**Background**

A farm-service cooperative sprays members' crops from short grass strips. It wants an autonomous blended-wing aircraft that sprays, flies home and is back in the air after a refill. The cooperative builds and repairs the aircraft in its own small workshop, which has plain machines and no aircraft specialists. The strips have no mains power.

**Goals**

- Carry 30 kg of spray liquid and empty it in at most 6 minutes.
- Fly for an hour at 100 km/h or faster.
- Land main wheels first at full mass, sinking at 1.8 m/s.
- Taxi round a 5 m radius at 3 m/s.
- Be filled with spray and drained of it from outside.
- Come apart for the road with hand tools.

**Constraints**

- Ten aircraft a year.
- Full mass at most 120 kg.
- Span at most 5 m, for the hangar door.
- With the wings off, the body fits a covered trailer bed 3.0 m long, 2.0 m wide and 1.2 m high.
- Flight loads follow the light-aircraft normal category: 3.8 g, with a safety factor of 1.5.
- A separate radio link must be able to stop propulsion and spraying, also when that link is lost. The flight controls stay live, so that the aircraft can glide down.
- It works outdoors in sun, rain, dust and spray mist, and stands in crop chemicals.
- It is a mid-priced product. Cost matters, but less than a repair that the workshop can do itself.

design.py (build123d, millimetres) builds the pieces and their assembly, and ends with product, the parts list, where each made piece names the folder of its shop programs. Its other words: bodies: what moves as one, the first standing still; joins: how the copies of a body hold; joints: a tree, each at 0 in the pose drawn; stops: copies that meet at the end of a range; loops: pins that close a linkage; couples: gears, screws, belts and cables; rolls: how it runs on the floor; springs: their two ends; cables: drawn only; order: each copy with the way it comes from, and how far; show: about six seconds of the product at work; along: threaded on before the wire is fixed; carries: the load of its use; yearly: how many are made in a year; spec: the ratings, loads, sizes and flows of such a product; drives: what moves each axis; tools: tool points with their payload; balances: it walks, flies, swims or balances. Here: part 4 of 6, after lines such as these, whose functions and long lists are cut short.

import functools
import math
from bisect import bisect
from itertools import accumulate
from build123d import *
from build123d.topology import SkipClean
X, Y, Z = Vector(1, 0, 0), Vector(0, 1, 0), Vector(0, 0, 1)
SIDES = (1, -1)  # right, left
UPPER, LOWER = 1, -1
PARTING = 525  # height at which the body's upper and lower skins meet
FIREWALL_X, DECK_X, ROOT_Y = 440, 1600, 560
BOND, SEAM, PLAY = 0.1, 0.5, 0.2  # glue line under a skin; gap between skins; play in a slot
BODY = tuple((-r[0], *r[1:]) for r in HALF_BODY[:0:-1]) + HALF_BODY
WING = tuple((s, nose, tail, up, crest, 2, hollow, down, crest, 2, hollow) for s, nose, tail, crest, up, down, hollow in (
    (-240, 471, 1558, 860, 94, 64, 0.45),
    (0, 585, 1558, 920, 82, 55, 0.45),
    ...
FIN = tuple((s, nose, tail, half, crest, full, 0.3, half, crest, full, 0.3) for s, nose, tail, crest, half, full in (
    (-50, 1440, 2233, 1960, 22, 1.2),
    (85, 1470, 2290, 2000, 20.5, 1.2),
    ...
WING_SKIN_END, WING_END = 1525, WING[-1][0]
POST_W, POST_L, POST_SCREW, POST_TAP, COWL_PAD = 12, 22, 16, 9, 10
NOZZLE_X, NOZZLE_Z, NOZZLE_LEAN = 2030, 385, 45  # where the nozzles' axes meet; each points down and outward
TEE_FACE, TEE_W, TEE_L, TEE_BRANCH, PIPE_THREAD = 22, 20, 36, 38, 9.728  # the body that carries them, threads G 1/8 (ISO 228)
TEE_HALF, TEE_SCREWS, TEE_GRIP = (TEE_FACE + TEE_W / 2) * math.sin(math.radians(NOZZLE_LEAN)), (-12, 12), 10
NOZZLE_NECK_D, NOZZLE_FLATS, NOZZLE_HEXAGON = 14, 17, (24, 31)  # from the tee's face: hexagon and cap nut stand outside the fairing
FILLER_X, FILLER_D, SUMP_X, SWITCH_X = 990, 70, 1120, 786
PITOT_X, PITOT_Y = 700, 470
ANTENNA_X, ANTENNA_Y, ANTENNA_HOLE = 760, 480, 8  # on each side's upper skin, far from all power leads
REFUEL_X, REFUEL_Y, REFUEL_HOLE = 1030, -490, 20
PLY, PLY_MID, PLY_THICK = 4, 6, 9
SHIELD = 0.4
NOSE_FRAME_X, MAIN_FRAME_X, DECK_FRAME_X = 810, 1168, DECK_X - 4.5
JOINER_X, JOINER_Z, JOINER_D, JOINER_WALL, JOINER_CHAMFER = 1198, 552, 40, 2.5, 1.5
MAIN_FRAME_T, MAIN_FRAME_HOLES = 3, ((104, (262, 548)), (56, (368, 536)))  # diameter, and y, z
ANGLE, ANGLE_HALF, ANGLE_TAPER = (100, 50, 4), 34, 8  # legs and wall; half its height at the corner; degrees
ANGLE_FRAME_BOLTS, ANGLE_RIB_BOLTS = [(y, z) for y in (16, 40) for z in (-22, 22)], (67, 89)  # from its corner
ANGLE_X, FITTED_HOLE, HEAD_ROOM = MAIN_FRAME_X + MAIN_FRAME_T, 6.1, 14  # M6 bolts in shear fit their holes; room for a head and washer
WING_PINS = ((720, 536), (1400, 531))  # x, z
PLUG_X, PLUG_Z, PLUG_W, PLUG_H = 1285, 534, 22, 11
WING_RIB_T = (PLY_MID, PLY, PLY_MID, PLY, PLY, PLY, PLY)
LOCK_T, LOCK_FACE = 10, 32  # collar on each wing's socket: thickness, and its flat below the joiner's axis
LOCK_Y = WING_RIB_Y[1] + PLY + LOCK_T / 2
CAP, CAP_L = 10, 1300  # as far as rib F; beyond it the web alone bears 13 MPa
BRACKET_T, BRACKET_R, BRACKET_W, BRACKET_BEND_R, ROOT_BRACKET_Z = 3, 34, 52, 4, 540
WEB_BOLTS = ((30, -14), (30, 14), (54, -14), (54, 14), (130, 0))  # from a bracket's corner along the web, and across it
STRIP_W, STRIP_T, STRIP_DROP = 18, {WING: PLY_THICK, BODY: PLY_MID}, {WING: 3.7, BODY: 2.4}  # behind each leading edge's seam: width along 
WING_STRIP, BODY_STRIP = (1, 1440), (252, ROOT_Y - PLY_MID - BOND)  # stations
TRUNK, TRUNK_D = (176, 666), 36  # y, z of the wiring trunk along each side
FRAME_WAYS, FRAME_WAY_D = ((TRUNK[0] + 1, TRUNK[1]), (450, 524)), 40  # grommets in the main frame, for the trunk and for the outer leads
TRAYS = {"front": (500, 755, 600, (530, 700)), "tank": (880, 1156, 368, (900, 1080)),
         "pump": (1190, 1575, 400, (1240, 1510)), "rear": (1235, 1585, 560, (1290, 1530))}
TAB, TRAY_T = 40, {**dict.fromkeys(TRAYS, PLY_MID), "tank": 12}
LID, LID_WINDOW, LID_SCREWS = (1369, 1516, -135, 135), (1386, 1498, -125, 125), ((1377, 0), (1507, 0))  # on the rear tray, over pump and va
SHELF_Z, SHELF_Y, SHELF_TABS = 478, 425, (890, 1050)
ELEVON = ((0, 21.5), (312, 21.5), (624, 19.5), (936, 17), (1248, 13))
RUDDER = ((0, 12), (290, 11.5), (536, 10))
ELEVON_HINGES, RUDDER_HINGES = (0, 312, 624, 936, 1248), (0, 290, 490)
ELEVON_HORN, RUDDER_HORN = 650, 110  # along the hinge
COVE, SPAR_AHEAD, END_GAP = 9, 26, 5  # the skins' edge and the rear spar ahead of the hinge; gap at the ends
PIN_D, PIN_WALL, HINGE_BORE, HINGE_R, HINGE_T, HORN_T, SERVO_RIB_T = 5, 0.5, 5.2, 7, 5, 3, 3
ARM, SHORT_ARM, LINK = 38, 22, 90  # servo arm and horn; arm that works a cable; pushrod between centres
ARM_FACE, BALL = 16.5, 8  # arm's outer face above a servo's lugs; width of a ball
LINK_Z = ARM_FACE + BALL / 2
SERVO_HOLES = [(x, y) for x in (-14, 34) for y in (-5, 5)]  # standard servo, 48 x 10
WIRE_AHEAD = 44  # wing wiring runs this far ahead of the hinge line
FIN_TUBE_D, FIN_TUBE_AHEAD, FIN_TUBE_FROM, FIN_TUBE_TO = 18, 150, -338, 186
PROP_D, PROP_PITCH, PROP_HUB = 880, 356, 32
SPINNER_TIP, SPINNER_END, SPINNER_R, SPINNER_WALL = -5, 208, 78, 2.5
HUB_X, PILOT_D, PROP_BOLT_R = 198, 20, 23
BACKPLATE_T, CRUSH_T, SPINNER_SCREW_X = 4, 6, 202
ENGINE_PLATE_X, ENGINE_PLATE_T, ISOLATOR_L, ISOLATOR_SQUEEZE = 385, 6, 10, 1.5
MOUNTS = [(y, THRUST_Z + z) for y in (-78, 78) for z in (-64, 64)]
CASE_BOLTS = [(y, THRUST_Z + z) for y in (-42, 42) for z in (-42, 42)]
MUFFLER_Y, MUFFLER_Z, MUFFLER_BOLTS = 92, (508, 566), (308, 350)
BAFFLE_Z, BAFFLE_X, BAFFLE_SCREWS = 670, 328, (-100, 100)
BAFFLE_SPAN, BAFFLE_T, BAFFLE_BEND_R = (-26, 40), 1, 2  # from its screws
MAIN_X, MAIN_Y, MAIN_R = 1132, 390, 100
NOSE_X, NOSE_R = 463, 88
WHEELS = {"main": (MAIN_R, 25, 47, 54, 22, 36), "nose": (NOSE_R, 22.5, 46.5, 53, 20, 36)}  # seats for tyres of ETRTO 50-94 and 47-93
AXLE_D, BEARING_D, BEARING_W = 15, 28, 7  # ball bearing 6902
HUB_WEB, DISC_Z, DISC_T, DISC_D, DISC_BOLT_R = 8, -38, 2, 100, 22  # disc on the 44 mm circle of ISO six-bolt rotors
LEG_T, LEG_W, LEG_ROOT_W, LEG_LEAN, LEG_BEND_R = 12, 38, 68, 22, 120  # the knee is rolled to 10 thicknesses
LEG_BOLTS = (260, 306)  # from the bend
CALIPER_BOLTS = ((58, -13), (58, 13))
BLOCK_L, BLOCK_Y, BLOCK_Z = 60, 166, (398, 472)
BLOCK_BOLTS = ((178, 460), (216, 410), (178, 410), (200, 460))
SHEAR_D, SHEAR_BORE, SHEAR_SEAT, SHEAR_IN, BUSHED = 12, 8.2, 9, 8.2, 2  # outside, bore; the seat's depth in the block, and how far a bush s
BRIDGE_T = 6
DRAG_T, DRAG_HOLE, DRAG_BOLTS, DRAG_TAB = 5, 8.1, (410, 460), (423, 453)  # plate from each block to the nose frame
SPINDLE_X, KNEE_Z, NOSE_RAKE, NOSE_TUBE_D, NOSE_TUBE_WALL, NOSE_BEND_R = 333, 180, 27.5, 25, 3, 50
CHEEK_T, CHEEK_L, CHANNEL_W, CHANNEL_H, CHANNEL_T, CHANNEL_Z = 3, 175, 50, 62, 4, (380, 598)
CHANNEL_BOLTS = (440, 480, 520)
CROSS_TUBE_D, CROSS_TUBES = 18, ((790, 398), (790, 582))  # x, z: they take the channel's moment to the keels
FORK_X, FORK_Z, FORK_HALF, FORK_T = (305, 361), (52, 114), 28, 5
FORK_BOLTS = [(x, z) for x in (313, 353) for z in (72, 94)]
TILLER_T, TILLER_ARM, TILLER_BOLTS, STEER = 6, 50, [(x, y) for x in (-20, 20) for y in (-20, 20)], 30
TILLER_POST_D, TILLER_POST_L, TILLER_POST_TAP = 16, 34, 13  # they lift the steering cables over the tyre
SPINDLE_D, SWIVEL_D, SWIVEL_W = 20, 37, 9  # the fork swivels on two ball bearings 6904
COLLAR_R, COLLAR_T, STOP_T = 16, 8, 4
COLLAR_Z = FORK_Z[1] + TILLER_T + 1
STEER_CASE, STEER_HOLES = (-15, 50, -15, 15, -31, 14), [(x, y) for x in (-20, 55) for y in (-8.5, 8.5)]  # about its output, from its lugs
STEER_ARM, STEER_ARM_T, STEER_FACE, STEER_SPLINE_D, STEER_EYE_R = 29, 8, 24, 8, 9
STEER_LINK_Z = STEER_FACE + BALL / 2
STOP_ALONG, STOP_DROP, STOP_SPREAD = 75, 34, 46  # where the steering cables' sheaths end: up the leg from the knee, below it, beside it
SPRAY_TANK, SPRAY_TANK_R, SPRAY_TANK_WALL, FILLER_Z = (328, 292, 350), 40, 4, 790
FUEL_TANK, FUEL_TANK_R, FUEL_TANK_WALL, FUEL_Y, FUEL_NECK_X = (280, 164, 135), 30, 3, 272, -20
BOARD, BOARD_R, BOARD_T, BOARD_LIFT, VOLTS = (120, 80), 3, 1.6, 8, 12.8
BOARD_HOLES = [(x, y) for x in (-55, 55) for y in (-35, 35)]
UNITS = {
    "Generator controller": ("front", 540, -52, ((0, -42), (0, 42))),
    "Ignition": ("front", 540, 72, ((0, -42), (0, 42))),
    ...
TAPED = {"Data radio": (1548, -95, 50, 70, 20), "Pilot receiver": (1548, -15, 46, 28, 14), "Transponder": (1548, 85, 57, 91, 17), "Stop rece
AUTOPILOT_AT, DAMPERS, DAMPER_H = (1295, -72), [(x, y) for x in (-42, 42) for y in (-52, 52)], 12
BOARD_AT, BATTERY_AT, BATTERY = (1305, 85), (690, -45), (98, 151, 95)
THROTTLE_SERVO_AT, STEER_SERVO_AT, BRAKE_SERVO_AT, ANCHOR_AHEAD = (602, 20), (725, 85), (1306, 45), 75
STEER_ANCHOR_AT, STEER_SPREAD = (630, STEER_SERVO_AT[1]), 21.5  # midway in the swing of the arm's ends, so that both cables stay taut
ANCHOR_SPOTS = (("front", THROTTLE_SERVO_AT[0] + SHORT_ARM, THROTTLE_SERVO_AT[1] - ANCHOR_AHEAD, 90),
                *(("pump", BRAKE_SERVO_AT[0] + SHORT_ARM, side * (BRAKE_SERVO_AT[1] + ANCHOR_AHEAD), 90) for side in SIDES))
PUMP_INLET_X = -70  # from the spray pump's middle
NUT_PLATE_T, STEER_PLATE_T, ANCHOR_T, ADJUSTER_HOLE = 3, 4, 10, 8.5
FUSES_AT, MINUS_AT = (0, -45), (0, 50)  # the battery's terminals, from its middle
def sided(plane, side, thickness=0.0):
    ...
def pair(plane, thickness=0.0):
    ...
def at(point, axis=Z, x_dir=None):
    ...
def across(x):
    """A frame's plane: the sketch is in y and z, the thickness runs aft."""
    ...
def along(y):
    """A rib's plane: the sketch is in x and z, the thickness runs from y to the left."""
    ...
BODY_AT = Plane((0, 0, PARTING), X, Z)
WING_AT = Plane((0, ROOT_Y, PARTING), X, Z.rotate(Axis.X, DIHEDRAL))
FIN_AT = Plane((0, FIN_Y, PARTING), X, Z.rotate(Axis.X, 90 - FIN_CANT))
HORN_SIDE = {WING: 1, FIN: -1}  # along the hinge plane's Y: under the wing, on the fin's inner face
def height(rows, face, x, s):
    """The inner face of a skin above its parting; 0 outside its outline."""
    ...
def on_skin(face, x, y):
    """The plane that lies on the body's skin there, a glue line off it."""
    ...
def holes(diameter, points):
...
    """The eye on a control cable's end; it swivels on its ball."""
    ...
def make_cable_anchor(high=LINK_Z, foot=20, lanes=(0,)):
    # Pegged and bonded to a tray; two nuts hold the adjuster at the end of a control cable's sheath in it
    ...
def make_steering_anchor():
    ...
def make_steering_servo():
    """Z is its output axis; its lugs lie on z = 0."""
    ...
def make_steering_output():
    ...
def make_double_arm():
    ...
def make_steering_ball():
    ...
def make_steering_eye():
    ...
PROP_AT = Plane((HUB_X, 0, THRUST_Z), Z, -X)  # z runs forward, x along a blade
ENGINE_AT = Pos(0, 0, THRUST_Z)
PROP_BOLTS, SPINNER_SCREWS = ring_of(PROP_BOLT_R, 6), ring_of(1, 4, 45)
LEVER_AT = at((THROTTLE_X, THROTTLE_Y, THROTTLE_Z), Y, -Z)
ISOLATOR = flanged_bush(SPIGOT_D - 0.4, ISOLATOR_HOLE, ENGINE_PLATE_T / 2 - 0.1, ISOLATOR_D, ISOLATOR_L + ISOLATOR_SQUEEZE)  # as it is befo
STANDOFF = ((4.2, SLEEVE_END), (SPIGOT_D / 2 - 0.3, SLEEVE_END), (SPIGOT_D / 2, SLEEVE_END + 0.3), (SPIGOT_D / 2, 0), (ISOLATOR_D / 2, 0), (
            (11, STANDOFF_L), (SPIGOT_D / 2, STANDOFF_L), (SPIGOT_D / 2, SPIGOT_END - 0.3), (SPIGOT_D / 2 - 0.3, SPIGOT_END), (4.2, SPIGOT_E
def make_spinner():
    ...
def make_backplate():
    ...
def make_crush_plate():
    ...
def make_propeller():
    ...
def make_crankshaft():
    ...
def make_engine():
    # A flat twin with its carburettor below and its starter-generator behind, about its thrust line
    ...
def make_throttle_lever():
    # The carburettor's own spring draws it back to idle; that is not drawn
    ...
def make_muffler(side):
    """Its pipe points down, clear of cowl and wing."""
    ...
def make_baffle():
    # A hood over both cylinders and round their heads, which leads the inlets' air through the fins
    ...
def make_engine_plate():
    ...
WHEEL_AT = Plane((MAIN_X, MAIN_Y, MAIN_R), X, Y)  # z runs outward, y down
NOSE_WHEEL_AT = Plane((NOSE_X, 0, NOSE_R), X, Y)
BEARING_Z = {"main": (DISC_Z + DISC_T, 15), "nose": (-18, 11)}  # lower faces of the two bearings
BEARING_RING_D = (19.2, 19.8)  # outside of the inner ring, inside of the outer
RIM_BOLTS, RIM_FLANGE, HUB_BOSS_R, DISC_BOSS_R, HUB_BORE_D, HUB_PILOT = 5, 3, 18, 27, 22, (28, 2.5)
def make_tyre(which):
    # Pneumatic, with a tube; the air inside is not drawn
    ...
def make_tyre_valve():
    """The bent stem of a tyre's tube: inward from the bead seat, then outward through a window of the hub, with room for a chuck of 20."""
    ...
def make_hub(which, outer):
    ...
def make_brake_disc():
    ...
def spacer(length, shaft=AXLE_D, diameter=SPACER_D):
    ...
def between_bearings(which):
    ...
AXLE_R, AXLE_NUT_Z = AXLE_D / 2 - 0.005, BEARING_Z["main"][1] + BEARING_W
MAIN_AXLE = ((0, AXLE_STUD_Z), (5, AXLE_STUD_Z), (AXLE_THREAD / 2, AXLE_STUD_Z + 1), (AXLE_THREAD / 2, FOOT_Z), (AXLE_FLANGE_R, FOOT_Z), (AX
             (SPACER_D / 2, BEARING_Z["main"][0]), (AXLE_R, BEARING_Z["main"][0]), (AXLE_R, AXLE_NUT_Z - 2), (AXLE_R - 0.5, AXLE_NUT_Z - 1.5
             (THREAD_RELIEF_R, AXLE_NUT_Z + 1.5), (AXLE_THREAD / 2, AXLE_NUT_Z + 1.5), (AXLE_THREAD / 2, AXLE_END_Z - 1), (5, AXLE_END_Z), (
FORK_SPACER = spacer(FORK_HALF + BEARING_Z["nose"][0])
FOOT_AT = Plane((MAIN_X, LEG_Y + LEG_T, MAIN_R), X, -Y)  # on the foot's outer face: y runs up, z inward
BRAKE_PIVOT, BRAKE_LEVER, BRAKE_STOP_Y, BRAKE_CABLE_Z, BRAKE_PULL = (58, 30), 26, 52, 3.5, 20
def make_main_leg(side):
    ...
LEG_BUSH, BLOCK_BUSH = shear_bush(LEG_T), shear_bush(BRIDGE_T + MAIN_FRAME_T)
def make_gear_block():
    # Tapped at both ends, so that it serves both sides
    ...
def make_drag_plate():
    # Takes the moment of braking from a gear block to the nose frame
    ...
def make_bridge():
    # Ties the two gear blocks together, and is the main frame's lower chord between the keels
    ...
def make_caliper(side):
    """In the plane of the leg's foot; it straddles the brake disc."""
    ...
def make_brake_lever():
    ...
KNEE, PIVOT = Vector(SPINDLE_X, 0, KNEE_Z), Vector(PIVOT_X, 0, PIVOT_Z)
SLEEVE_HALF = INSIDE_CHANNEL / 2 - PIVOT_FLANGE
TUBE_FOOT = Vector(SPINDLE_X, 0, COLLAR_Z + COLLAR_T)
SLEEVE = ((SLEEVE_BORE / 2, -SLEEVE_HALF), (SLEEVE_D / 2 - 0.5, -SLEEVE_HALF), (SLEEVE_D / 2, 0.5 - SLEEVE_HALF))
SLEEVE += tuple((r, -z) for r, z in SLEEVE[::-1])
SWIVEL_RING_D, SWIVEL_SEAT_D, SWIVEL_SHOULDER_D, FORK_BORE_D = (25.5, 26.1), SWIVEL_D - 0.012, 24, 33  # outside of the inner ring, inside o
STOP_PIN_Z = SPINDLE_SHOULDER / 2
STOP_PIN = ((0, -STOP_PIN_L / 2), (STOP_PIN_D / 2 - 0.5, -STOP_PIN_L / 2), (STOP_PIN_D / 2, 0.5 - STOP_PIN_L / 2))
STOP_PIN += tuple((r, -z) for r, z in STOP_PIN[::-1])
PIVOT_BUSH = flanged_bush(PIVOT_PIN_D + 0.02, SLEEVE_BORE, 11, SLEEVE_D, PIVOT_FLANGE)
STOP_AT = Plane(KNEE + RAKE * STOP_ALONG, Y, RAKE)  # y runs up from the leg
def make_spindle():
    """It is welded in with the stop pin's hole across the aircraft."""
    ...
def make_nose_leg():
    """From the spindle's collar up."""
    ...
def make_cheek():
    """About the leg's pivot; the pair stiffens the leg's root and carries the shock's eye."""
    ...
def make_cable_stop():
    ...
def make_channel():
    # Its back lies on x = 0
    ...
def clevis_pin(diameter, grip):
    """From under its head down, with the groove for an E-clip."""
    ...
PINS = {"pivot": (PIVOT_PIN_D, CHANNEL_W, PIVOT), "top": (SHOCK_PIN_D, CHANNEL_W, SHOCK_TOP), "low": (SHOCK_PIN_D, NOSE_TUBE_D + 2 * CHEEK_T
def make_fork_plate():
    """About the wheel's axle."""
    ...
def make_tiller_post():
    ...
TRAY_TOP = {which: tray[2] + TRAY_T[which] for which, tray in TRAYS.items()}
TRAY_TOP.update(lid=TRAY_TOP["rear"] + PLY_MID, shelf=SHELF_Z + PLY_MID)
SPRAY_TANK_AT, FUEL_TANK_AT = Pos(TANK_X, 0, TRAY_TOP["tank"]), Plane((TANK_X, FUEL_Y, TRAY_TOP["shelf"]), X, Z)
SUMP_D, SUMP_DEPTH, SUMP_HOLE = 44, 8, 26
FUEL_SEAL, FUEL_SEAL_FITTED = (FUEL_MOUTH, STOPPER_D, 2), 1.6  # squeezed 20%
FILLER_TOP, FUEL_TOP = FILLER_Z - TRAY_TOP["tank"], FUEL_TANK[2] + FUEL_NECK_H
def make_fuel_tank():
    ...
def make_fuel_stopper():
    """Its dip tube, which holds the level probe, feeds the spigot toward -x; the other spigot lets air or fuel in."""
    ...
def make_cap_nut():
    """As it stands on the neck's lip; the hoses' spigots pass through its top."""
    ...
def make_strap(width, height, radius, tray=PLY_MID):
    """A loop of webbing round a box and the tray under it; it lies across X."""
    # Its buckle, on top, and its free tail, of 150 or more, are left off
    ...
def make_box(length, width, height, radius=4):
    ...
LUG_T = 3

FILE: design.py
def make_unit(spots, *bodies):
    """A bought unit on a foot with a hole at each spot."""
    reach_x, reach_y = (max(spot[k] for spot in spots) + 8 for k in (0, 1))
    with BuildPart() as unit:
        add([block(-reach_x, reach_x, -reach_y, reach_y, 0, LUG_T, 5), *bodies])
        for x, y in spots:
            bore(4.5, (x, y, 0), Z, LUG_T)
    return unit.part


def make_generator_controller():
    return make_unit(UNITS["Generator controller"][3], block(-30, 30, -35, 35, 0, 50, 4), *(block(x - 1, x + 1, -31, 31, 50, 60) for x in range(-25, 26, 10)))


def make_battery():
    with BuildPart() as battery:
        add(make_box(*BATTERY))
        for spot in (FUSES_AT, MINUS_AT):
            bore(6, (*spot, BATTERY[2]), -Z, 11)
    return battery.part


def make_main_fuses():
    """A bar on the battery's plus terminal, with a fuse at each end."""
    with BuildPart() as fuses:
        add([block(-30, 30, -11, 11, 0, LUG_T, 3), *(block(side * 10, side * 30, -11, 11, 0, 18, 3) for side in SIDES)])
        bore(6.6, (0, 0, 0), Z, LUG_T)
    return fuses.part


def make_ignition():
    return make_unit(UNITS["Ignition"][3], block(-30, 30, -35, 35, 0, 30, 4))


def make_fuel_pump():
    return make_unit(UNITS["Fuel pump"][3], block(-35, 35, -22, 22, 0, 40, 8))


def make_header_tank():
    return make_unit(UNITS["Header tank"][3], block(-45, 45, -30, 30, 0, 62, 12))


def make_spray_pump():
    return make_unit(UNITS["Spray pump"][3], block(PUMP_INLET_X - 18, PUMP_INLET_X + 18, -36, 36, 0, 80, 10), rod((PUMP_INLET_X, 0, 42), X, 68, 150), block(-45, 45, -16, 16, 0, 14))


def make_spray_valve():
    return make_unit(UNITS["Spray valve"][3], block(-28, 28, -22, 22, 0, 42, 6), rod((-35, 0, 24), X, 16, 70), rod((0, 0, 42), Z, 32, 38))


def make_servo_hub():
    return make_unit(UNITS["Servo hub"][3], block(-30, 30, -48, 48, 0, 18, 4))


def make_autopilot():
    return make_unit(DAMPERS, block(-35, 35, -64, 64, 0, 84, 5))


def make_master_switch():
    """Its foot lies on the nose frame: z runs forward, y up."""
    knob = NOSE_FRAME_X - SWITCH_X
    return make_unit([(y, 0) for y, _ in SWITCH_BOLTS], block(-22, 22, -22, 24, 0, 46, 4), rod((0, 24, knob), Y, 22, 17), block(-3, 3, 40, 49, knob - 10, knob + 10))


def make_root_plug(male):
    """Half of the keyed plug in a wing's root; it mates at z = 0."""
    with BuildPart() as plug:
        add([block(-PLUG_W / 2, PLUG_W / 2, -PLUG_H / 2, PLUG_H / 2, -PLY_MID, -0.1), block(-PLUG_W / 2 - 2, PLUG_W / 2 + 2, -PLUG_H / 2 - 2, PLUG_H / 2 + 2, -20, -PLY_MID, 2)])
        with BuildSketch(Plane.XY.offset(-0.1)):
            Trapezoid(17 - 0.4 * male, 6 - 0.3 * male, 80)
        extrude(amount=5 if male else -5.5, mode=Mode.ADD if male else Mode.SUBTRACT)
    return plug.part


def make_tip_light():
    with BuildPart() as light:
        with BuildSketch(Plane.XZ.offset(-4)):
            SlotOverall(30, 10)
        extrude(amount=4)
        add([rod((0, 0, 0), -Y, 6, 7), Solid.make_sphere(4.5).moved(Pos(0, 4.6, 0))])
    return light.part


def make_nozzle_tee():
    foot = (TEE_FACE - TEE_W / 2) * math.sin(math.radians(NOZZLE_LEAN))
    half = [(foot, -TEE_HALF), (TEE_HALF, -foot), (TEE_W / 2, TEE_W / 2)]
    with BuildPart() as tee:
        with BuildSketch(across(0)):
            Polygon(*half, *((-y, z) for y, z in half[::-1]), align=None)
        extrude(amount=TEE_L / 2, both=True)
        add(rod((0, 0, 0), -X, 17, TEE_BRANCH))
        bore(9, (5, 0, 0), -X, TEE_BRANCH + 5)
        for way in NOZZLE_WAYS:
            bore(PIPE_THREAD, way * TEE_FACE, -way, NOZZLE_STEM + 2)
            bore(6, (0, 0, 0), way, TEE_FACE)
        for x in TEE_SCREWS:
            bore(4, (x, 0, -TEE_HALF), Z, 9)
    return tee.part


NOZZLE_STEM = 7
NOZZLE = ((1, 48), (5, 48), (6, 44), (10, 44), (10, 34), (NOZZLE_NECK_D / 2, 34), (NOZZLE_NECK_D / 2, 0), (PIPE_THREAD / 2, 0), (PIPE_THREAD / 2, -NOZZLE_STEM), (3, -NOZZLE_STEM), (3, 42), (1, 45))
REFUEL_VALVE = ((2.5, 8), (11, 8), (14, 5), (14, 0), (REFUEL_HOLE / 2 - 1, 0), (REFUEL_HOLE / 2 - 1, -14), (4, -14), (4, -24), (2.5, -24))
ANTENNA = ((0, 0), (25, 0), (25, 9), (19, 16), (0, 16))
DAMPER = studded(14, DAMPER_H, 4, 10, 10)
PITOT_Z = round(PARTING - height(BODY, LOWER, PITOT_X, PITOT_Y))


def make_nozzle():
    start, end = NOZZLE_HEXAGON
    with BuildPart() as nozzle:
        add(turned(*NOZZLE))
        with BuildSketch(Plane.XY.offset(start)):
            RegularPolygon(NOZZLE_FLATS / 2, 6, major_radius=False)
            holes(NOZZLE_NECK_D - 1, [(0, 0)])
        extrude(amount=end - start)
    return nozzle.part


def make_pitot():
    """Its flange is bonded to the skin."""
    foot = on_skin(LOWER, PITOT_X, PITOT_Y)
    with BuildPart() as pitot:
        add([rod((0, 0, 12), -Z, 10, 52), rod(foot.origin - Vector(PITOT_X, PITOT_Y, PITOT_Z), foot.z_dir, 30, 2), turned((0, -6), (3, -6), (3, 150), (1.2, 160), (0, 160)).moved(at((0, 0, -34), -X))])
    return pitot.part


def make_power_board():
    with BuildSketch() as plan:
        RectangleRounded(*BOARD, BOARD_R)
        holes(3.2, BOARD_HOLES)
    return flat(plan, BOARD_T)


# ================================================================ where the copies go
def each(places, spots, z=0.0):
    return [place * Pos(x, y, z) for place in places for x, y in spots]


def over(place, thickness=0.0):
    """The same place for a piece that is turned over."""
    return place * Pos(0, 0, thickness) * Rot(180, 0, 0)


def washed(places, d):
    """Places on top of a washer."""
    return [place * Pos(0, 0, WASHERS[d][2]) for place in places]


def beneath(places, depth=PLY_MID):
    """Places on the far face of what a bolt passes through."""
    return [over(place, -depth) for place in places]


def on_tray(which, x, y, turn=0):
    return Pos(x, y, TRAY_TOP[which]) * Rot(0, 0, turn)


SURFACES = [(rows, side) for rows in (WING, FIN) for side in SIDES]
SURFACE_NAMES = [f"{hand} {kind}" for kind in ("elevon", "ruddervator") for hand in ("right", "left")]
HINGE_LINES = [sided(HINGED[rows], side) for rows, side in SURFACES]
HORNS = [line * (Pos(0, 0, HORN_W[rows]) if side * HORN_SIDE[rows] > 0 else over(Pos(0, 0, HORN_W[rows]), HORN_T)) for line, (rows, side) in zip(HINGE_LINES, SURFACES)]
HINGE_ROWS = [[sided(HINGE_SEATS[rows], side) * Pos(0, 0, w - HINGE_T / 2) for w in (ELEVON_HINGES if rows == WING else RUDDER_HINGES)] for rows, side in SURFACES]
HINGE_SCREWS = [place * at((-SPAR_AHEAD - PLY, 0, HINGE_T / 2), -X) for row in HINGE_ROWS for place in row]
BRACKET_AT = {k: pair(plane) for k, plane in BRACKETS.items()}
# A wing's bolts, root bracket first. Those in the webs stand on the doublers, those in the ribs on the ribs' far faces; z points away from the heads
WEBS = [BRACKET_AT[k][hand] * ON_WEB.location for hand in (0, 1) for k in BRACKETS]
WEB_BOLT_AT = each(WEBS, WEB_BOLTS, 2 * PLY_MID)
RIB_BOLT_AT = [over(place, -WING_RIB_T[k]) for hand in (0, 1) for k in BRACKETS for place in each([BRACKET_AT[k][hand]], RIB_BOLTS[k])]
ANGLES = [(at((ANGLE_X, side * y, JOINER_Z), Z * side * way, X), wood) for side in SIDES for y, way, wood in ANGLE_CORNERS]
ANGLE_BOLT_AT = [place * at((ANGLE[2], y, z), X) for place, _ in ANGLES for y, z in ANGLE_FRAME_BOLTS]
ANGLE_SCREW_AT = [(place * at((run, -wood, 0), -Y), wood) for place, wood in ANGLES for run in ANGLE_RIB_BOLTS]
PIN_LOCKS = [row[-1] * at((0, PIN_D / 2 + 4, HINGE_T / 2), Y) for row in HINGE_ROWS]
# Standard servos: its place, and the angle of its arm. The first four work through pushrods, the others through cables
SERVOS = {
    **{name: (line * Pos(-LINK, 0, SERVO_RIB_W[rows]), 90 * side * HORN_SIDE[rows]) for name, line, (rows, side) in zip(SURFACE_NAMES, HINGE_LINES, SURFACES)},
    "throttle": (on_tray("front", *THROTTLE_SERVO_AT, -90), 90),
    **{f"{hand} brake": (on_tray("pump", BRAKE_SERVO_AT[0], side * BRAKE_SERVO_AT[1], 180), 180) for hand, side in zip(("right", "left"), SIDES)},
}
RODDED = 4
CASES = [place for place, _ in SERVOS.values()]
ARMS = [place * Rot(0, 0, angle) for place, angle in SERVOS.values()]
TIPS = [place * Pos(*ring_of(ARM, 1, angle)[0], LINK_Z) for place, angle in SERVOS.values()][:RODDED]
EYES = [eye for tip in TIPS for eye in (tip, tip * Pos(LINK, 0, 0) * Rot(0, 0, 180))]
ARM_AT = dict(zip(SERVOS, ARMS))
ONE_CABLE = list(SERVOS)[RODDED:]
TILLER_AT = Pos(SPINDLE_X, 0, FORK_Z[1])
TILLER_POSTS = each([TILLER_AT], both_hands((0, TILLER_ARM)), TILLER_T)
STEER_AT, STEER_ARM_AT, STEER_ANCHOR = on_tray("front", *STEER_SERVO_AT, 180), on_tray("front", *STEER_SERVO_AT, 90), on_tray("front", *STEER_ANCHOR_AT)
# The two steering cables' ends: on the servo's arm, then on the tiller
STEER_ENDS = [*each([STEER_ARM_AT], both_sides([(STEER_ARM, 0)]), STEER_LINK_Z), *(post * Pos(0, 0, TILLER_POST_L + BALL / 2) for post in TILLER_POSTS)]
# The other control cables' ends: the body that each is on, and its place
CABLE_ENDS = [*((f"{name} arm", ARM_AT[name] * Pos(SHORT_ARM, 0, LINK_Z)) for name in ONE_CABLE), ("throttle", LEVER_AT * Pos(SHORT_ARM, 0, LINK_Z))]
NIPPLES = [place for _, place in CABLE_ENDS]
ANCHORS = [on_tray(*spot) for spot in ANCHOR_SPOTS]
# Adjusters at the ends of the sheaths: the place, and half the thickness that lies between the nuts
ADJUSTERS = [*((anchor * at((0, 0, LINK_Z), X), ANCHOR_T / 2) for anchor in ANCHORS),
             *((STEER_ANCHOR * at((0, side * STEER_SPREAD, STEER_LINK_Z), X), ANCHOR_T / 2) for side in SIDES),
             *((STOP_AT.location * Pos(side * STOP_SPREAD, -STOP_DROP, STOP_T / 2), STOP_T / 2) for side in SIDES)]
UNIT_AT = {name: on_tray(tray, x, y) for name, (tray, x, y, _) in UNITS.items()}
SWITCH_AT = at((NOSE_FRAME_X, 0, SWITCH_BOLTS[0][1]), -X, -Y)
UNIT_BOLTS = [*(bolt for name, unit in UNITS.items() for bolt in each([UNIT_AT[name]], unit[3])), *each([SWITCH_AT], [(y, 0) for y, _ in SWITCH_BOLTS])]
DAMPER_AT = each([on_tray("rear", *AUTOPILOT_AT)], DAMPERS)
BOARD_POSTS = each([on_tray("rear", *BOARD_AT)], BOARD_HOLES)
COVERS = {"Front": ("front", 1), "Rear": ("rear", 1), "Right fuel": ("fuel", 1), "Left fuel": ("fuel", -1)}  # hatch, hand
HATCH_SEATS = [BODY_AT.location * Pos(x, hand * y, z) for which, hand in COVERS.values() for x, y, z in hatch_seats(which)]
POST_AT = [sided(post, side) for side in SIDES for post in POSTS]
POST_SCREWS = [at((FIREWALL_X + PLY_THICK, y, z), X) for y, z in POST_HOLES]
COWL_SCREWS = [post * at((POST_W / 2 + COWL_PAD, 0, POST_SCREW), X) for post in POST_AT]
LID_BOLTS = [on_tray("rear", *spot) for spot in LID_SCREWS]
ENGINE_MOUNTS = [at((ENGINE_PLATE_X, y, z), X) for y, z in MOUNTS]
SNUBBERS = beneath(ENGINE_MOUNTS, ISOLATOR_L)
WHEEL_PLACES = [*pair(WHEEL_AT), NOSE_WHEEL_AT.location]
BEARINGS = [wheel * Pos(0, 0, z) for wheel, which in zip(WHEEL_PLACES, ("main", "main", "nose")) for z in BEARING_Z[which]]
FEET = pair(FOOT_AT)
LEG_BOLT_AT = [sided(Plane(LEG_KNEE + LEG_WAY * run + LEG_OUT * LEG_T, X, LEG_OUT), side) for side in SIDES for run in LEG_BOLTS]
BLOCK_BOLT_AT = [at((MAIN_FRAME_X + MAIN_FRAME_T, y, z), X) for y, z in both_sides(BLOCK_BOLTS)]
SWIVELS = [Pos(SPINDLE_X, 0, z) for z in (FORK_Z[1] - SWIVEL_W, FORK_Z[0])]
CHANNEL_BOLT_AT = [at((NOSE_FRAME_X + PLY_MID, 0, z), X) for z in CHANNEL_BOLTS]
PIN_AT = {name: at(spot + Y * grip / 2, Y) for name, (_, grip, spot) in PINS.items()}
FORK_SCREWS = [at((x, side * (FORK_HALF + FORK_T), z), Y * side) for side in SIDES for x, z in (*FORK_BOLTS, (NOSE_X, NOSE_R))]
SPINDLE_AT = Pos(SPINDLE_X, 0, COLLAR_Z)
BATTERY_PLACE = on_tray("front", *BATTERY_AT)
FUSES_PLACE, SUMP_AT = BATTERY_PLACE * Pos(*FUSES_AT, BATTERY[2]), Pos(SUMP_X, 0, TRAY_TOP["tank"] - SUMP_DEPTH)
TAPED_AT = {name: on_tray("rear", *unit[:2]) for name, unit in TAPED.items()}
MINUS_PLACE, NOZZLES_AT = BATTERY_PLACE * Pos(*MINUS_AT, BATTERY[2]), Vector(NOZZLE_X, 0, NOZZLE_Z)
FUEL_LIPS = [place * Pos(FUEL_NECK_X, 0, FUEL_TOP) for place in pair(FUEL_TANK_AT)]
STOPPERS = [place * Pos(0, 0, FUEL_SEAL_FITTED) * Rot(0, 0, 90 - 90 * side) for place, side in zip(FUEL_LIPS, SIDES)]
ANTENNAS = [on_skin(UPPER, *spot).offset(BOND).location for spot in both_hands((ANTENNA_X, ANTENNA_Y))]
REFUEL_AT = on_skin(UPPER, REFUEL_X, REFUEL_Y).location


def clip_at(name):
    diameter, grip, _ = PINS[name]
    return PIN_AT[name] * Pos(0, 0, -grip - 0.125 - CLIPS[diameter][2])


if __name__ == "__main__":
    wing_skins, fin_skins = ({(side, face): make(side, face) for side in SIDES for face in (UPPER, LOWER)} for make in (make_wing_skin, make_fin_skin))
    wing_ribs = [make_wing_rib(k) for k in range(len(WING_RIBS))]
    elevons, ruddervators = [make_elevon(k) for k in range(4)], [make_ruddervator(k) for k in range(2)]
    keel, root_rib, shelf, main_spar, rear_spar = make_keel(), make_root_rib(), make_fuel_shelf(), make_main_spar(), make_rear_spar()
    fin_spar, fin_ribs, fin_cap, fin_socket = make_fin_spar(), [make_fin_rib(k) for k in range(2)], make_fin_cap(), make_fin_socket()
    wing_servo_rib, fin_servo_rib, hinge, lock_hinge = make_servo_rib(WING), make_servo_rib(FIN), make_hinge(), make_lock_hinge()
    elevon_horn, rudder_horn = make_horn(ELEVON, ELEVON_HORN), make_horn(RUDDER, RUDDER_HORN)
    cross_tube, fin_tube, elevon_pin, rudder_pin = (make_tube(*size) for size in (CROSS_TUBE, FIN_TUBE, ELEVON_PIN, RUDDER_PIN))
    wing_socket, lock_collar, cowl_post, drag_plate, nut_plate = make_locked_tube(WING_SOCKET), make_lock_collar(), make_cowl_post(), make_drag_plate(), make_nut_plate()
    servo, output, arm, ball, eye, pushrod = make_servo(), make_servo_output(), make_servo_arm(ARM), make_link_ball(), make_link_eye(), make_pushrod()
    short_arm, nipple, anchor, thin_nut, light = make_servo_arm(SHORT_ARM), make_cable_nipple(), make_cable_anchor(), make_thin_nut(), make_tip_light()
    set_screw, adjuster, small_tee_nut, large_tee_nut = map(make_turned, (SET_SCREW, ADJUSTER, tee_nut(3), tee_nut(4)))
    wing_pin, insert, isolator, standoff, damper, antenna, leg_bush, block_bush = map(make_turned, (WING_PIN, INSERT, ISOLATOR, STANDOFF, DAMPER, ANTENNA, LEG_BUSH, BLOCK_BUSH))
    axle, pivot_bush, wheel_spacer, fork_spacer = map(make_turned, (MAIN_AXLE, PIVOT_BUSH, spacer(between_bearings("main")), FORK_SPACER))
    tyre, outer_hub, inner_hub, disc, lever = make_tyre("main"), make_hub("main", True), make_hub("main", False), make_brake_disc(), make_brake_lever()
    inner_ring, outer_ring = make_ring(AXLE_D, BEARING_RING_D[0], BEARING_W), make_ring(BEARING_RING_D[1], BEARING_D, BEARING_W)
    swivel_inner, swivel_outer = make_ring(SPINDLE_D, SWIVEL_RING_D[0], SWIVEL_W), make_ring(SWIVEL_RING_D[1], SWIVEL_D, SWIVEL_W)

    gear_block, cheek, fork_plate, steering_eye, steering_ball = make_gear_block(), make_cheek(), make_fork_plate(), make_steering_eye(), make_steering_ball()
    nozzle, cap_nut, fuel_seal, snubbing_washer = make_nozzle(), make_cap_nut(), make_ring(*FUEL_SEAL), make_ring(*SNUBBING_WASHER)
    brackets, doubler, angle, frame_grommet = {k: make_bracket(k) for k in BRACKETS}, make_spar_doubler(), make_joiner_angle(), make_turned(grommet(FRAME_WAY_D, MAIN_FRAME_T, TRUNK_D))
    fuel_tank, stopper, socket, plug = make_fuel_tank(), make_fuel_stopper(), make_root_plug(False), make_root_plug(True)
    spray_strap, fuel_strap = make_strap(*SPRAY_TANK[1:], SPRAY_TANK_R, TRAY_T["tank"]), make_strap(*FUEL_TANK[1:], FUEL_TANK_R)
    firewall_grommet, lead_grommet = (make_turned(flanged_bush(lead, hole + 0.4, PLY_THICK + 1.5, hole + 4, 2)) for lead, hole in ((THICK_LEAD, FIREWALL_WAY_D), (THIN_LEAD, LEAD_WAY_D)))
    rib_grommet, penny_washer, valve, tiller_post = make_turned(grommet(RIB_WAY_D, SERVO_RIB_T, 8.5)), make_ring(*PENNY_WASHER), make_tyre_valve(), make_tiller_post()
    spar_cap, bearer, wing_strip, body_strip = make_spar_cap(), make_shelf_bearer(), make_nose_strip(WING, WING_STRIP), make_nose_strip(BODY, BODY_STRIP)
    cable_bush = make_ring(10.5, SKIN_WAY_D + 0.4, 12)
    board_spacer, large_washer = make_ring(3.2, 6, BOARD_LIFT), make_ring(*LARGE_WASHER)
    screw, nut, washer = functools.cache(make_screw), functools.cache(make_nut), {d: make_ring(*size) for d, size in WASHERS.items()}
    button = functools.cache(lambda d, length: make_screw(d, length, BUTTON_HEADS))
    body, prop = BODY_AT.location, PROP_AT.location
    assembly = Compound(children=[
        body * make_upper_skin(),  # Upper skin-1
        over(body) * make_lower_skin(),  # Lower skin-1
        body * make_tail_deck(),  # Tail deck-1
        body * make_hatch("front"),  # Front hatch-1
        body * make_hatch("rear"),  # Rear hatch-1
        body * make_hatch("fuel"),  # Right fuel hatch-1
        body * handed(make_hatch("fuel"), -1),  # Left fuel hatch-1
        body * make_coaming("front"),  # Front coaming-1
        body * make_coaming("rear"),  # Rear coaming-1
        body * make_coaming("fuel"),  # Right fuel coaming-1
        body * handed(make_coaming("fuel"), -1),  # Left fuel coaming-1
        body * make_gasket("front"),  # Front gasket-1
        body * make_gasket("rear"),  # Rear gasket-1
        body * make_gasket("fuel"),  # Right fuel gasket-1
        body * handed(make_gasket("fuel"), -1),  # Left fuel gasket-1
        *[place * insert for place in HATCH_SEATS],  # Hatch insert
        *[place * Pos(0, 0, 6) * button(4, 12) for place in HATCH_SEATS],  # Hatch screw
        Location() * make_right_cowl(),  # Right cowl-1
        Location() * make_left_cowl(),  # Left cowl-1
        Location() * make_cowl_liner(),  # Right cowl liner-1
        Location() * handed(make_cowl_liner(), -1),  # Left cowl liner-1
        body * make_belly_shield(1),  # Right belly shield-1
        body * make_belly_shield(-1),  # Left belly shield-1
        *[place * cowl_post for place in POST_AT],  # Cowl post
        *[place * washer[4] for place in POST_SCREWS],  # Post washer
        *[place * screw(4, 16) for place in washed(POST_SCREWS, 4)],  # Post screw
        *[place * button(4, 16) for place in COWL_SCREWS],  # Cowl screw
        body * make_fairing(False),  # Front fairing-1
        body * make_fairing(True),  # Rear fairing-1

        *[place * keel for place in pair(KEEL.plane, PLY)],  # Keel
        *[place * root_rib for place in pair(ROOT_RIB.plane, PLY_MID)],  # Root rib
        FIREWALL.plane.location * make_firewall(),  # Firewall-1
        across(FIREWALL_X - SHIELD).location * make_fire_shield(),  # Fire shield-1
        *[over(place) * firewall_grommet for place in each([across(FIREWALL_X - SHIELD).location], FIREWALL_WAYS)],  # Firewall grommet
        *[over(place) * lead_grommet for place in each([across(FIREWALL_X - SHIELD).location], LEAD_WAYS)],  # Lead grommet
        *[Pos(x, y, PARTING - height(BODY, LOWER, x, y) - 8) * cable_bush for x, y in SKIN_WAYS],  # Cable bush
        NOSE_FRAME.plane.location * make_nose_frame(),  # Nose frame-1
        MAIN_FRAME.plane.location * make_main_frame(),  # Main frame-1
        *[place * frame_grommet for place in each([MAIN_FRAME.plane.location], both_sides(FRAME_WAYS))],  # Frame grommet
        DECK_FRAME.plane.location * make_deck_frame(),  # Deck frame-1
        TAIL_FRAMES[0].plane.location * make_tail_frame(0),  # Front tail frame-1
        TAIL_FRAMES[1].plane.location * make_tail_frame(1),  # Middle tail frame-1
        TAIL_FRAMES[2].plane.location * make_tail_frame(2),  # Rear tail frame-1
        Pos(0, 0, TRAYS["front"][2]) * make_front_tray(),  # Front tray-1
        Pos(0, 0, TRAYS["tank"][2]) * make_tank_floor(),  # Tank floor-1
        Pos(0, 0, TRAYS["pump"][2]) * make_pump_floor(),  # Pump floor-1
        Pos(0, 0, TRAYS["rear"][2]) * make_rear_tray(),  # Rear tray-1
        Pos(0, 0, TRAY_TOP["rear"]) * make_tray_lid(),  # Tray lid-1
        *[place * large_tee_nut for place in beneath(LID_BOLTS)],  # Lid nut
        *[place * Pos(0, 0, PLY_MID) * button(4, 12) for place in LID_BOLTS],  # Lid screw
        *[place * shelf for place in pair(Plane.XY.offset(SHELF_Z), PLY_MID)],  # Fuel shelf
        *[place * bearer for x in (NOSE_FRAME_X + PLY_MID, MAIN_FRAME_X - PLY_THICK) for place in pair(across(x), PLY_THICK)],  # Shelf bearer
        *[place * body_strip for place in pair(BODY_AT.offset(-STRIP_DROP[BODY]), STRIP_T[BODY])],  # Body nose strip
        at((JOINER_X, -JOINER[2] / 2, JOINER_Z), Y, -Z) * make_locked_tube(JOINER),  # Wing joiner-1
        *[place * angle for place, _ in ANGLES],  # Joiner angle
        *[place * screw(6, 16) for place in ANGLE_BOLT_AT],  # Angle bolt
        *[place * nut(6) for place in beneath(ANGLE_BOLT_AT, ANGLE[2] + MAIN_FRAME_T)],  # Angle nut
        *[place * washer[6] for place, _ in ANGLE_SCREW_AT],  # Angle washer
        *[place * Pos(0, 0, WASHERS[6][2]) * button(6, 20) for place, _ in ANGLE_SCREW_AT],  # Angle screw
        *[over(place, -wood - ANGLE[2]) * nut(6) for place, wood in ANGLE_SCREW_AT],  # Angle screw nut
        *[skin_place(FIN, side, side) * fin_socket for side in SIDES],  # Fin socket

        skin_place(WING, 1, UPPER) * wing_skins[1, UPPER],  # Right upper wing skin-1
        skin_place(WING, 1, LOWER) * wing_skins[1, LOWER],  # Right lower wing skin-1
        skin_place(WING, -1, UPPER) * wing_skins[-1, UPPER],  # Left upper wing skin-1
        skin_place(WING, -1, LOWER) * wing_skins[-1, LOWER],  # Left lower wing skin-1
        *[place * wing_ribs[0] for place in pair(WING_RIBS[0].plane, PLY_MID)],  # Wing rib A
        *[place * wing_ribs[1] for place in pair(WING_RIBS[1].plane, PLY)],  # Wing rib B
        *[place * wing_ribs[2] for place in pair(WING_RIBS[2].plane, PLY_MID)],  # Wing rib C
        *[place * wing_ribs[3] for place in pair(WING_RIBS[3].plane, PLY)],  # Wing rib D
        *[place * wing_ribs[4] for place in pair(WING_RIBS[4].plane, PLY)],  # Wing rib E
        *[place * wing_ribs[5] for place in pair(WING_RIBS[5].plane, PLY)],  # Wing rib F
        *[place * wing_ribs[6] for place in pair(WING_RIBS[6].plane, PLY)],  # Wing rib G
        *[place * main_spar for place in pair(MAIN_SPAR.plane, PLY_MID)],  # Main spar
        *[sided(cap_plane(face), side, CAP) * spar_cap for side in SIDES for face in (UPPER, LOWER)],  # Spar cap
        *[place * brackets[0] for place in BRACKET_AT[0]],  # Root bracket
        *[place * brackets[2] for place in BRACKET_AT[2]],  # Spar bracket
        *[place * Pos(0, 0, PLY_MID) * doubler for place in WEBS],  # Spar doubler
        *[place * screw(6, 25) for place in beneath(WEB_BOLT_AT, 2 * PLY_MID + BRACKET_T)],  # Bracket bolt
        *[place * washer[6] for place in WEB_BOLT_AT],  # Bracket washer
        *[place * nut(6) for place in washed(WEB_BOLT_AT, 6)],  # Bracket nut
        *[place * screw(6, 20) for place in beneath(RIB_BOLT_AT, PLY_MID + BRACKET_T)],  # Rib bolt
        *[place * washer[6] for place in RIB_BOLT_AT],  # Rib washer
        *[place * nut(6) for place in washed(RIB_BOLT_AT, 6)],  # Rib nut
        Location() * make_wing_foam(),  # Right wing foam-1
        Location() * handed(make_wing_foam(), -1),  # Left wing foam-1
        *[place * wing_strip for place in pair(WING_AT.offset(-STRIP_DROP[WING]), STRIP_T[WING])],  # Wing nose strip
        *[place * rear_spar for place in pair(REAR_SPAR.plane, PLY)],  # Rear spar
        *[place * wing_servo_rib for place in pair(SERVO_RIBS[WING].plane, SERVO_RIB_T)],  # Wing servo rib
        *[place * Pos(-WIRE_AHEAD, 0, 0) * rib_grommet for place in pair(SERVO_RIBS[WING].plane, SERVO_RIB_T)],  # Rib grommet
        *[at((JOINER_X, side * ROOT_Y, JOINER_Z), Y * side, -Z) * wing_socket for side in SIDES],  # Wing socket
        *[at((JOINER_X, side * (LOCK_Y - LOCK_T / 2), JOINER_Z), Y * side, -Z) * lock_collar for side in SIDES],  # Lock collar
        *[over(Pos(JOINER_X, side * LOCK_Y, JOINER_Z - LOCK_FACE)) * screw(6, 16) for side in SIDES],  # Wing lock screw
        *[at((x, side * (ROOT_Y + PLY_MID - WING_PIN[3][1]), z), Y * side) * wing_pin for side in SIDES for x, z in WING_PINS],  # Wing pin
        *[at((PLUG_X, side * ROOT_Y, PLUG_Z), Y * side, X) * socket for side in SIDES],  # Root socket
        *[at((PLUG_X, side * ROOT_Y, PLUG_Z), -Y * side, -X) * plug for side in SIDES],  # Root plug
        sided(WING_AT, 1) * make_right_tip(),  # Right wing tip-1
        sided(WING_AT, -1) * make_left_tip(),  # Left wing tip-1
        *[sided(WING_AT, side) * Pos(LIGHT_X, side * WING_END, 0) * Rot(0, 0, 90 - 90 * side) * light for side in SIDES],  # Tip light
        sided(WING_AT, 1) * make_blister(WING, 1),  # Right wing servo cover-1
        sided(WING_AT, -1) * make_blister(WING, -1),  # Left wing servo cover-1
        *[line * elevons[0] for line in HINGE_LINES[:2]],  # Elevon A
        *[line * elevons[1] for line in HINGE_LINES[:2]],  # Elevon B
        *[line * elevons[2] for line in HINGE_LINES[:2]],  # Elevon C
        *[line * elevons[3] for line in HINGE_LINES[:2]],  # Elevon D
        *[place * elevon_horn for place in HORNS[:2]],  # Elevon horn
        *[line * Pos(0, 0, -HINGE_T / 2) * elevon_pin for line in HINGE_LINES[:2]],  # Elevon hinge pin
        *[place * hinge for row in HINGE_ROWS for place in row[:-1]],  # Hinge
        *[row[-1] * lock_hinge for row in HINGE_ROWS],  # Lock hinge
        *[place * set_screw for place in PIN_LOCKS],  # Hinge set screw
        *[place * penny_washer for place in HINGE_SCREWS],  # Hinge washer
        *[place * Pos(0, 0, PENNY_WASHER[2]) * screw(3, 10) for place in HINGE_SCREWS],  # Hinge screw

        skin_place(FIN, 1, UPPER) * fin_skins[1, UPPER],  # Right inner fin skin-1
        skin_place(FIN, 1, LOWER) * fin_skins[1, LOWER],  # Right outer fin skin-1
        skin_place(FIN, -1, UPPER) * fin_skins[-1, UPPER],  # Left inner fin skin-1
        skin_place(FIN, -1, LOWER) * fin_skins[-1, LOWER],  # Left outer fin skin-1
        *[place * fin_spar for place in pair(FIN_SPAR.plane, PLY)],  # Fin spar
        *[place * fin_ribs[0] for place in pair(FIN_RIB_PLATES[0].plane, PLY)],  # Lower fin rib
        *[place * fin_ribs[1] for place in pair(FIN_RIB_PLATES[1].plane, PLY)],  # Upper fin rib
        *[place * fin_servo_rib for place in pair(SERVO_RIBS[FIN].plane, SERVO_RIB_T)],  # Fin servo rib
        *[line * Pos(-FIN_TUBE_AHEAD, 0, FIN_TUBE_FROM) * fin_tube for line in HINGE_LINES[2:]],  # Fin tube
        *[skin_place(FIN, side, side) * fin_cap for side in SIDES],  # Fin cap
        sided(FIN_AT, 1) * make_blister(FIN, 1),  # Right fin servo cover-1
        sided(FIN_AT, -1) * make_blister(FIN, -1),  # Left fin servo cover-1
        *[line * ruddervators[0] for line in HINGE_LINES[2:]],  # Ruddervator A
        *[line * ruddervators[1] for line in HINGE_LINES[2:]],  # Ruddervator B
        *[place * rudder_horn for place in HORNS[2:]],  # Ruddervator horn
        *[line * Pos(0, 0, -HINGE_T / 2) * rudder_pin for line in HINGE_LINES[2:]],  # Ruddervator hinge pin

        *[place * servo for place in CASES],  # Servo
        *[place * output for place in ARMS],  # Servo output
        *[place * arm for place in ARMS[:RODDED]],  # Servo arm
        *[ARM_AT[name] * short_arm for name in ONE_CABLE],  # Short servo arm
        *[place * Pos(0, 0, ARM_FACE) * screw(3, 6) for place in ARMS],  # Arm screw
        *[place * screw(3, 6) for place in each(CASES[:RODDED], SERVO_HOLES, 2.5)],  # Servo screw
        *[place * screw(3, 12) for place in each(CASES[RODDED:], SERVO_HOLES, 2.5)],  # Servo bolt
        *[place * nut_plate for place in beneath(CASES[RODDED:])],  # Nut plate
        *[place * eye for place in EYES],  # Link eye
        *[place * ball for place in EYES],  # Link ball
        *[place * Pos(0, 0, BALL / 2) * screw(3, 12) for place in EYES],  # Link screw
        *[place * Pos((LINK - PUSHROD_L) / 2, 0, 0) * pushrod for place in TIPS],  # Pushrod
        *[place * nipple for place in NIPPLES],  # Cable nipple
        *[place * ball for place in NIPPLES],  # Nipple ball
        *[place * Pos(0, 0, BALL / 2) * screw(3, 12) for place in NIPPLES],  # Nipple screw
        *[place * anchor for place in ANCHORS],  # Cable anchor
        STEER_AT * make_steering_servo(),  # Steering servo-1
        STEER_ARM_AT * make_steering_output(),  # Steering output-1
        STEER_ARM_AT * make_double_arm(),  # Double servo arm-1
        STEER_ARM_AT * Pos(0, 0, STEER_FACE) * screw(4, 10),  # Steering arm screw-1
        *[place * screw(4, 16) for place in each([STEER_AT], STEER_HOLES, LUG_T)],  # Steering servo bolt
        over(STEER_AT, -PLY_MID) * make_steering_nut_plate(),  # Steering nut plate-1
        *[place * steering_eye for place in STEER_ENDS],  # Steering eye
        *[place * steering_ball for place in STEER_ENDS],  # Steering ball
        *[place * Pos(0, 0, BALL / 2) * screw(5, 16) for place in STEER_ENDS],  # Steering screw
        STEER_ANCHOR * make_steering_anchor(),  # Steering anchor-1
        *[place * adjuster for place, _ in ADJUSTERS],  # Cable adjuster
        *[seat * thin_nut for place, half in ADJUSTERS for seat in (place * Pos(0, 0, half), over(place, -half))],  # Adjuster nut

        ENGINE_AT * make_engine(),  # Engine-1
        prop * make_crankshaft(),  # Crankshaft-1
        LEVER_AT * make_throttle_lever(),  # Throttle lever-1
        ENGINE_AT * make_muffler(1),  # Right muffler-1
        ENGINE_AT * make_muffler(-1),  # Left muffler-1
        *[over(Pos(x, side * MUFFLER_Y, MUFFLER_Z[0])) * screw(5, 70) for side in SIDES for x in MUFFLER_BOLTS],  # Muffler bolt
        Pos(BAFFLE_X, 0, BAFFLE_Z) * make_baffle(),  # Baffle-1
        *[Pos(BAFFLE_X, y, BAFFLE_Z + BAFFLE_T) * button(4, 8) for y in BAFFLE_SCREWS],  # Baffle screw
        ENGINE_AT * across(ENGINE_PLATE_X).location * make_engine_plate(),  # Engine plate-1
        *[at((ENGINE_PLATE_X + ENGINE_PLATE_T, y, z), X) * screw(6, 16) for y, z in CASE_BOLTS],  # Engine bolt
        *[seat * isolator for place in ENGINE_MOUNTS for seat in (over(place), place * Pos(0, 0, ENGINE_PLATE_T))],  # Isolator
        *[place * Pos(0, 0, ENGINE_PLATE_T + ISOLATOR_L) * standoff for place in ENGINE_MOUNTS],  # Standoff
        *[place * snubbing_washer for place in SNUBBERS],  # Snubbing washer
        *[place * Pos(0, 0, SNUBBING_WASHER[2]) * screw(8, 90) for place in SNUBBERS],  # Mount bolt
        *[at((FIREWALL_X + PLY_THICK, y, z), X) * large_washer for y, z in MOUNTS],  # Mount washer
        *[at((FIREWALL_X + PLY_THICK + LARGE_WASHER[2], y, z), X) * nut(8) for y, z in MOUNTS],  # Isolator nut
        prop * make_backplate(),  # Spinner backplate-1
        prop * Pos(0, 0, BACKPLATE_T) * make_propeller(),  # Propeller-1
        prop * Pos(0, 0, BACKPLATE_T + PROP_HUB) * make_crush_plate(),  # Crush plate-1
        *[place * screw(6, 55) for place in each([prop], PROP_BOLTS, BACKPLATE_T + PROP_HUB + CRUSH_T)],  # Propeller bolt
        prop * make_spinner(),  # Spinner-1
        *[prop * at((x * SPINNER_R, y * SPINNER_R, HUB_X - SPINNER_SCREW_X), (x, y, 0)) * button(4, 10) for x, y in SPINNER_SCREWS],  # Spinner screw

        across(MAIN_FRAME_X - BRIDGE_T).location * make_bridge(),  # Gear bridge-1
        *[place * gear_block for place in pair(across(MAIN_X - BLOCK_L / 2), BLOCK_L)],  # Gear block
        *[place * drag_plate for place in pair(along(BLOCK_Y), DRAG_T)],  # Drag plate
        *[at((MAIN_X, side * (BLOCK_Y - DRAG_T), z), -Y * side) * button(8, 16) for side in SIDES for z in DRAG_BOLTS],  # Drag screw
        *[at((MAIN_FRAME_X - BRIDGE_T - SHEAR_IN, y, z), X) * block_bush for y, z in both_sides(BLOCK_BOLTS[:BUSHED])],  # Block bush
        *[at((MAIN_FRAME_X + MAIN_FRAME_T, y, z), X) * washer[8] for y, z in both_sides(BLOCK_BOLTS[BUSHED:])],  # Block washer
        *[place * screw(8, 30) for place in washed(BLOCK_BOLT_AT, 8)],  # Block bolt
        FEET[0] * make_main_leg(1),  # Right main leg-1
        FEET[1] * make_main_leg(-1),  # Left main leg-1
        *[place * Pos(0, 0, -LEG_T - SHEAR_IN) * leg_bush for place in LEG_BOLT_AT],  # Leg bush
        *[place * screw(8, 35) for place in washed(LEG_BOLT_AT, 8)],  # Leg bolt
        *[place * axle for place in WHEEL_PLACES[:2]],  # Main axle
        *[foot * Pos(0, 0, LEG_T) * washer[12] for foot in FEET],  # Axle washer
        *[foot * Pos(0, 0, LEG_T) * nut(12) for foot in washed(FEET, 12)],  # Axle nut
        *[place * Pos(0, 0, AXLE_NUT_Z) * nut(12) for place in WHEEL_PLACES[:2]],  # Wheel nut
        *[place * tyre for place in WHEEL_PLACES[:2]],  # Main tyre
        *[place * outer_hub for place in WHEEL_PLACES[:2]],  # Main outer hub
        *[over(place) * inner_hub for place in WHEEL_PLACES[:2]],  # Main inner hub
        *[place * Pos(0, 0, BEARING_Z["main"][0] + BEARING_W) * wheel_spacer for place in WHEEL_PLACES[:2]],  # Main wheel spacer
        *[place * Pos(0, 0, DISC_Z) * disc for place in WHEEL_PLACES[:2]],  # Brake disc
        *[over(place) * button(5, 10) for place in each(WHEEL_PLACES[:2], ring_of(DISC_BOLT_R, 6), DISC_Z)],  # Disc screw
        FEET[0] * make_caliper(1),  # Right caliper-1
        FEET[1] * make_caliper(-1),  # Left caliper-1
        *[foot * Pos(BRAKE_PIVOT[0], side * BRAKE_PIVOT[1], 0) * lever for foot, side in zip(FEET, SIDES)],  # Brake lever
        *[place * screw(6, 20) for place in each(FEET, CALIPER_BOLTS, LEG_T)],  # Caliper bolt
        *[place * inner_ring for place in BEARINGS],  # Bearing inner ring
        *[place * outer_ring for place in BEARINGS],  # Bearing outer ring
        *[place * screw(5, 16) for wheel, which in zip(WHEEL_PLACES, ("main", "main", "nose")) for place in each([wheel], ring_of(WHEELS[which][5], RIM_BOLTS), HUB_WEB)],  # Rim bolt
        *[place * valve for place in WHEEL_PLACES[:2]],  # Tyre valve

        Pos(NOSE_FRAME_X, 0, 0) * make_channel(),  # Nose gear channel-1

        *[at((x, -CROSS_TUBE[2] / 2, z), Y) * cross_tube for x, z in CROSS_TUBES],  # Cross tube
        *[place * washer[6] for place in CHANNEL_BOLT_AT],  # Channel washer
        *[place * screw(6, 20) for place in washed(CHANNEL_BOLT_AT, 6)],  # Channel bolt
        *[place * nut(6) for place in beneath(CHANNEL_BOLT_AT, PLY_MID + CHANNEL_T)],  # Channel nut
        Pos(TUBE_FOOT) * make_nose_leg(),  # Nose leg-1
        SPINDLE_AT * make_spindle(),  # Spindle-1
        SPINDLE_AT * at((0, 0, STOP_PIN_Z), Y) * make_turned(STOP_PIN),  # Steering stop pin-1
        STOP_AT.location * make_cable_stop(),  # Cable stop-1
        *[Pos(PIVOT) * along(y).location * cheek for y in (NOSE_TUBE_D / 2 + CHEEK_T, -NOSE_TUBE_D / 2)],  # Cheek
        at(PIVOT, Y) * make_turned(SLEEVE),  # Pivot sleeve-1
        *[at(PIVOT + Y * side * SLEEVE_HALF, Y * side) * pivot_bush for side in SIDES],  # Pivot bush
        PIN_AT["pivot"] * make_turned(clevis_pin(*PINS["pivot"][:2])),  # Pivot pin-1
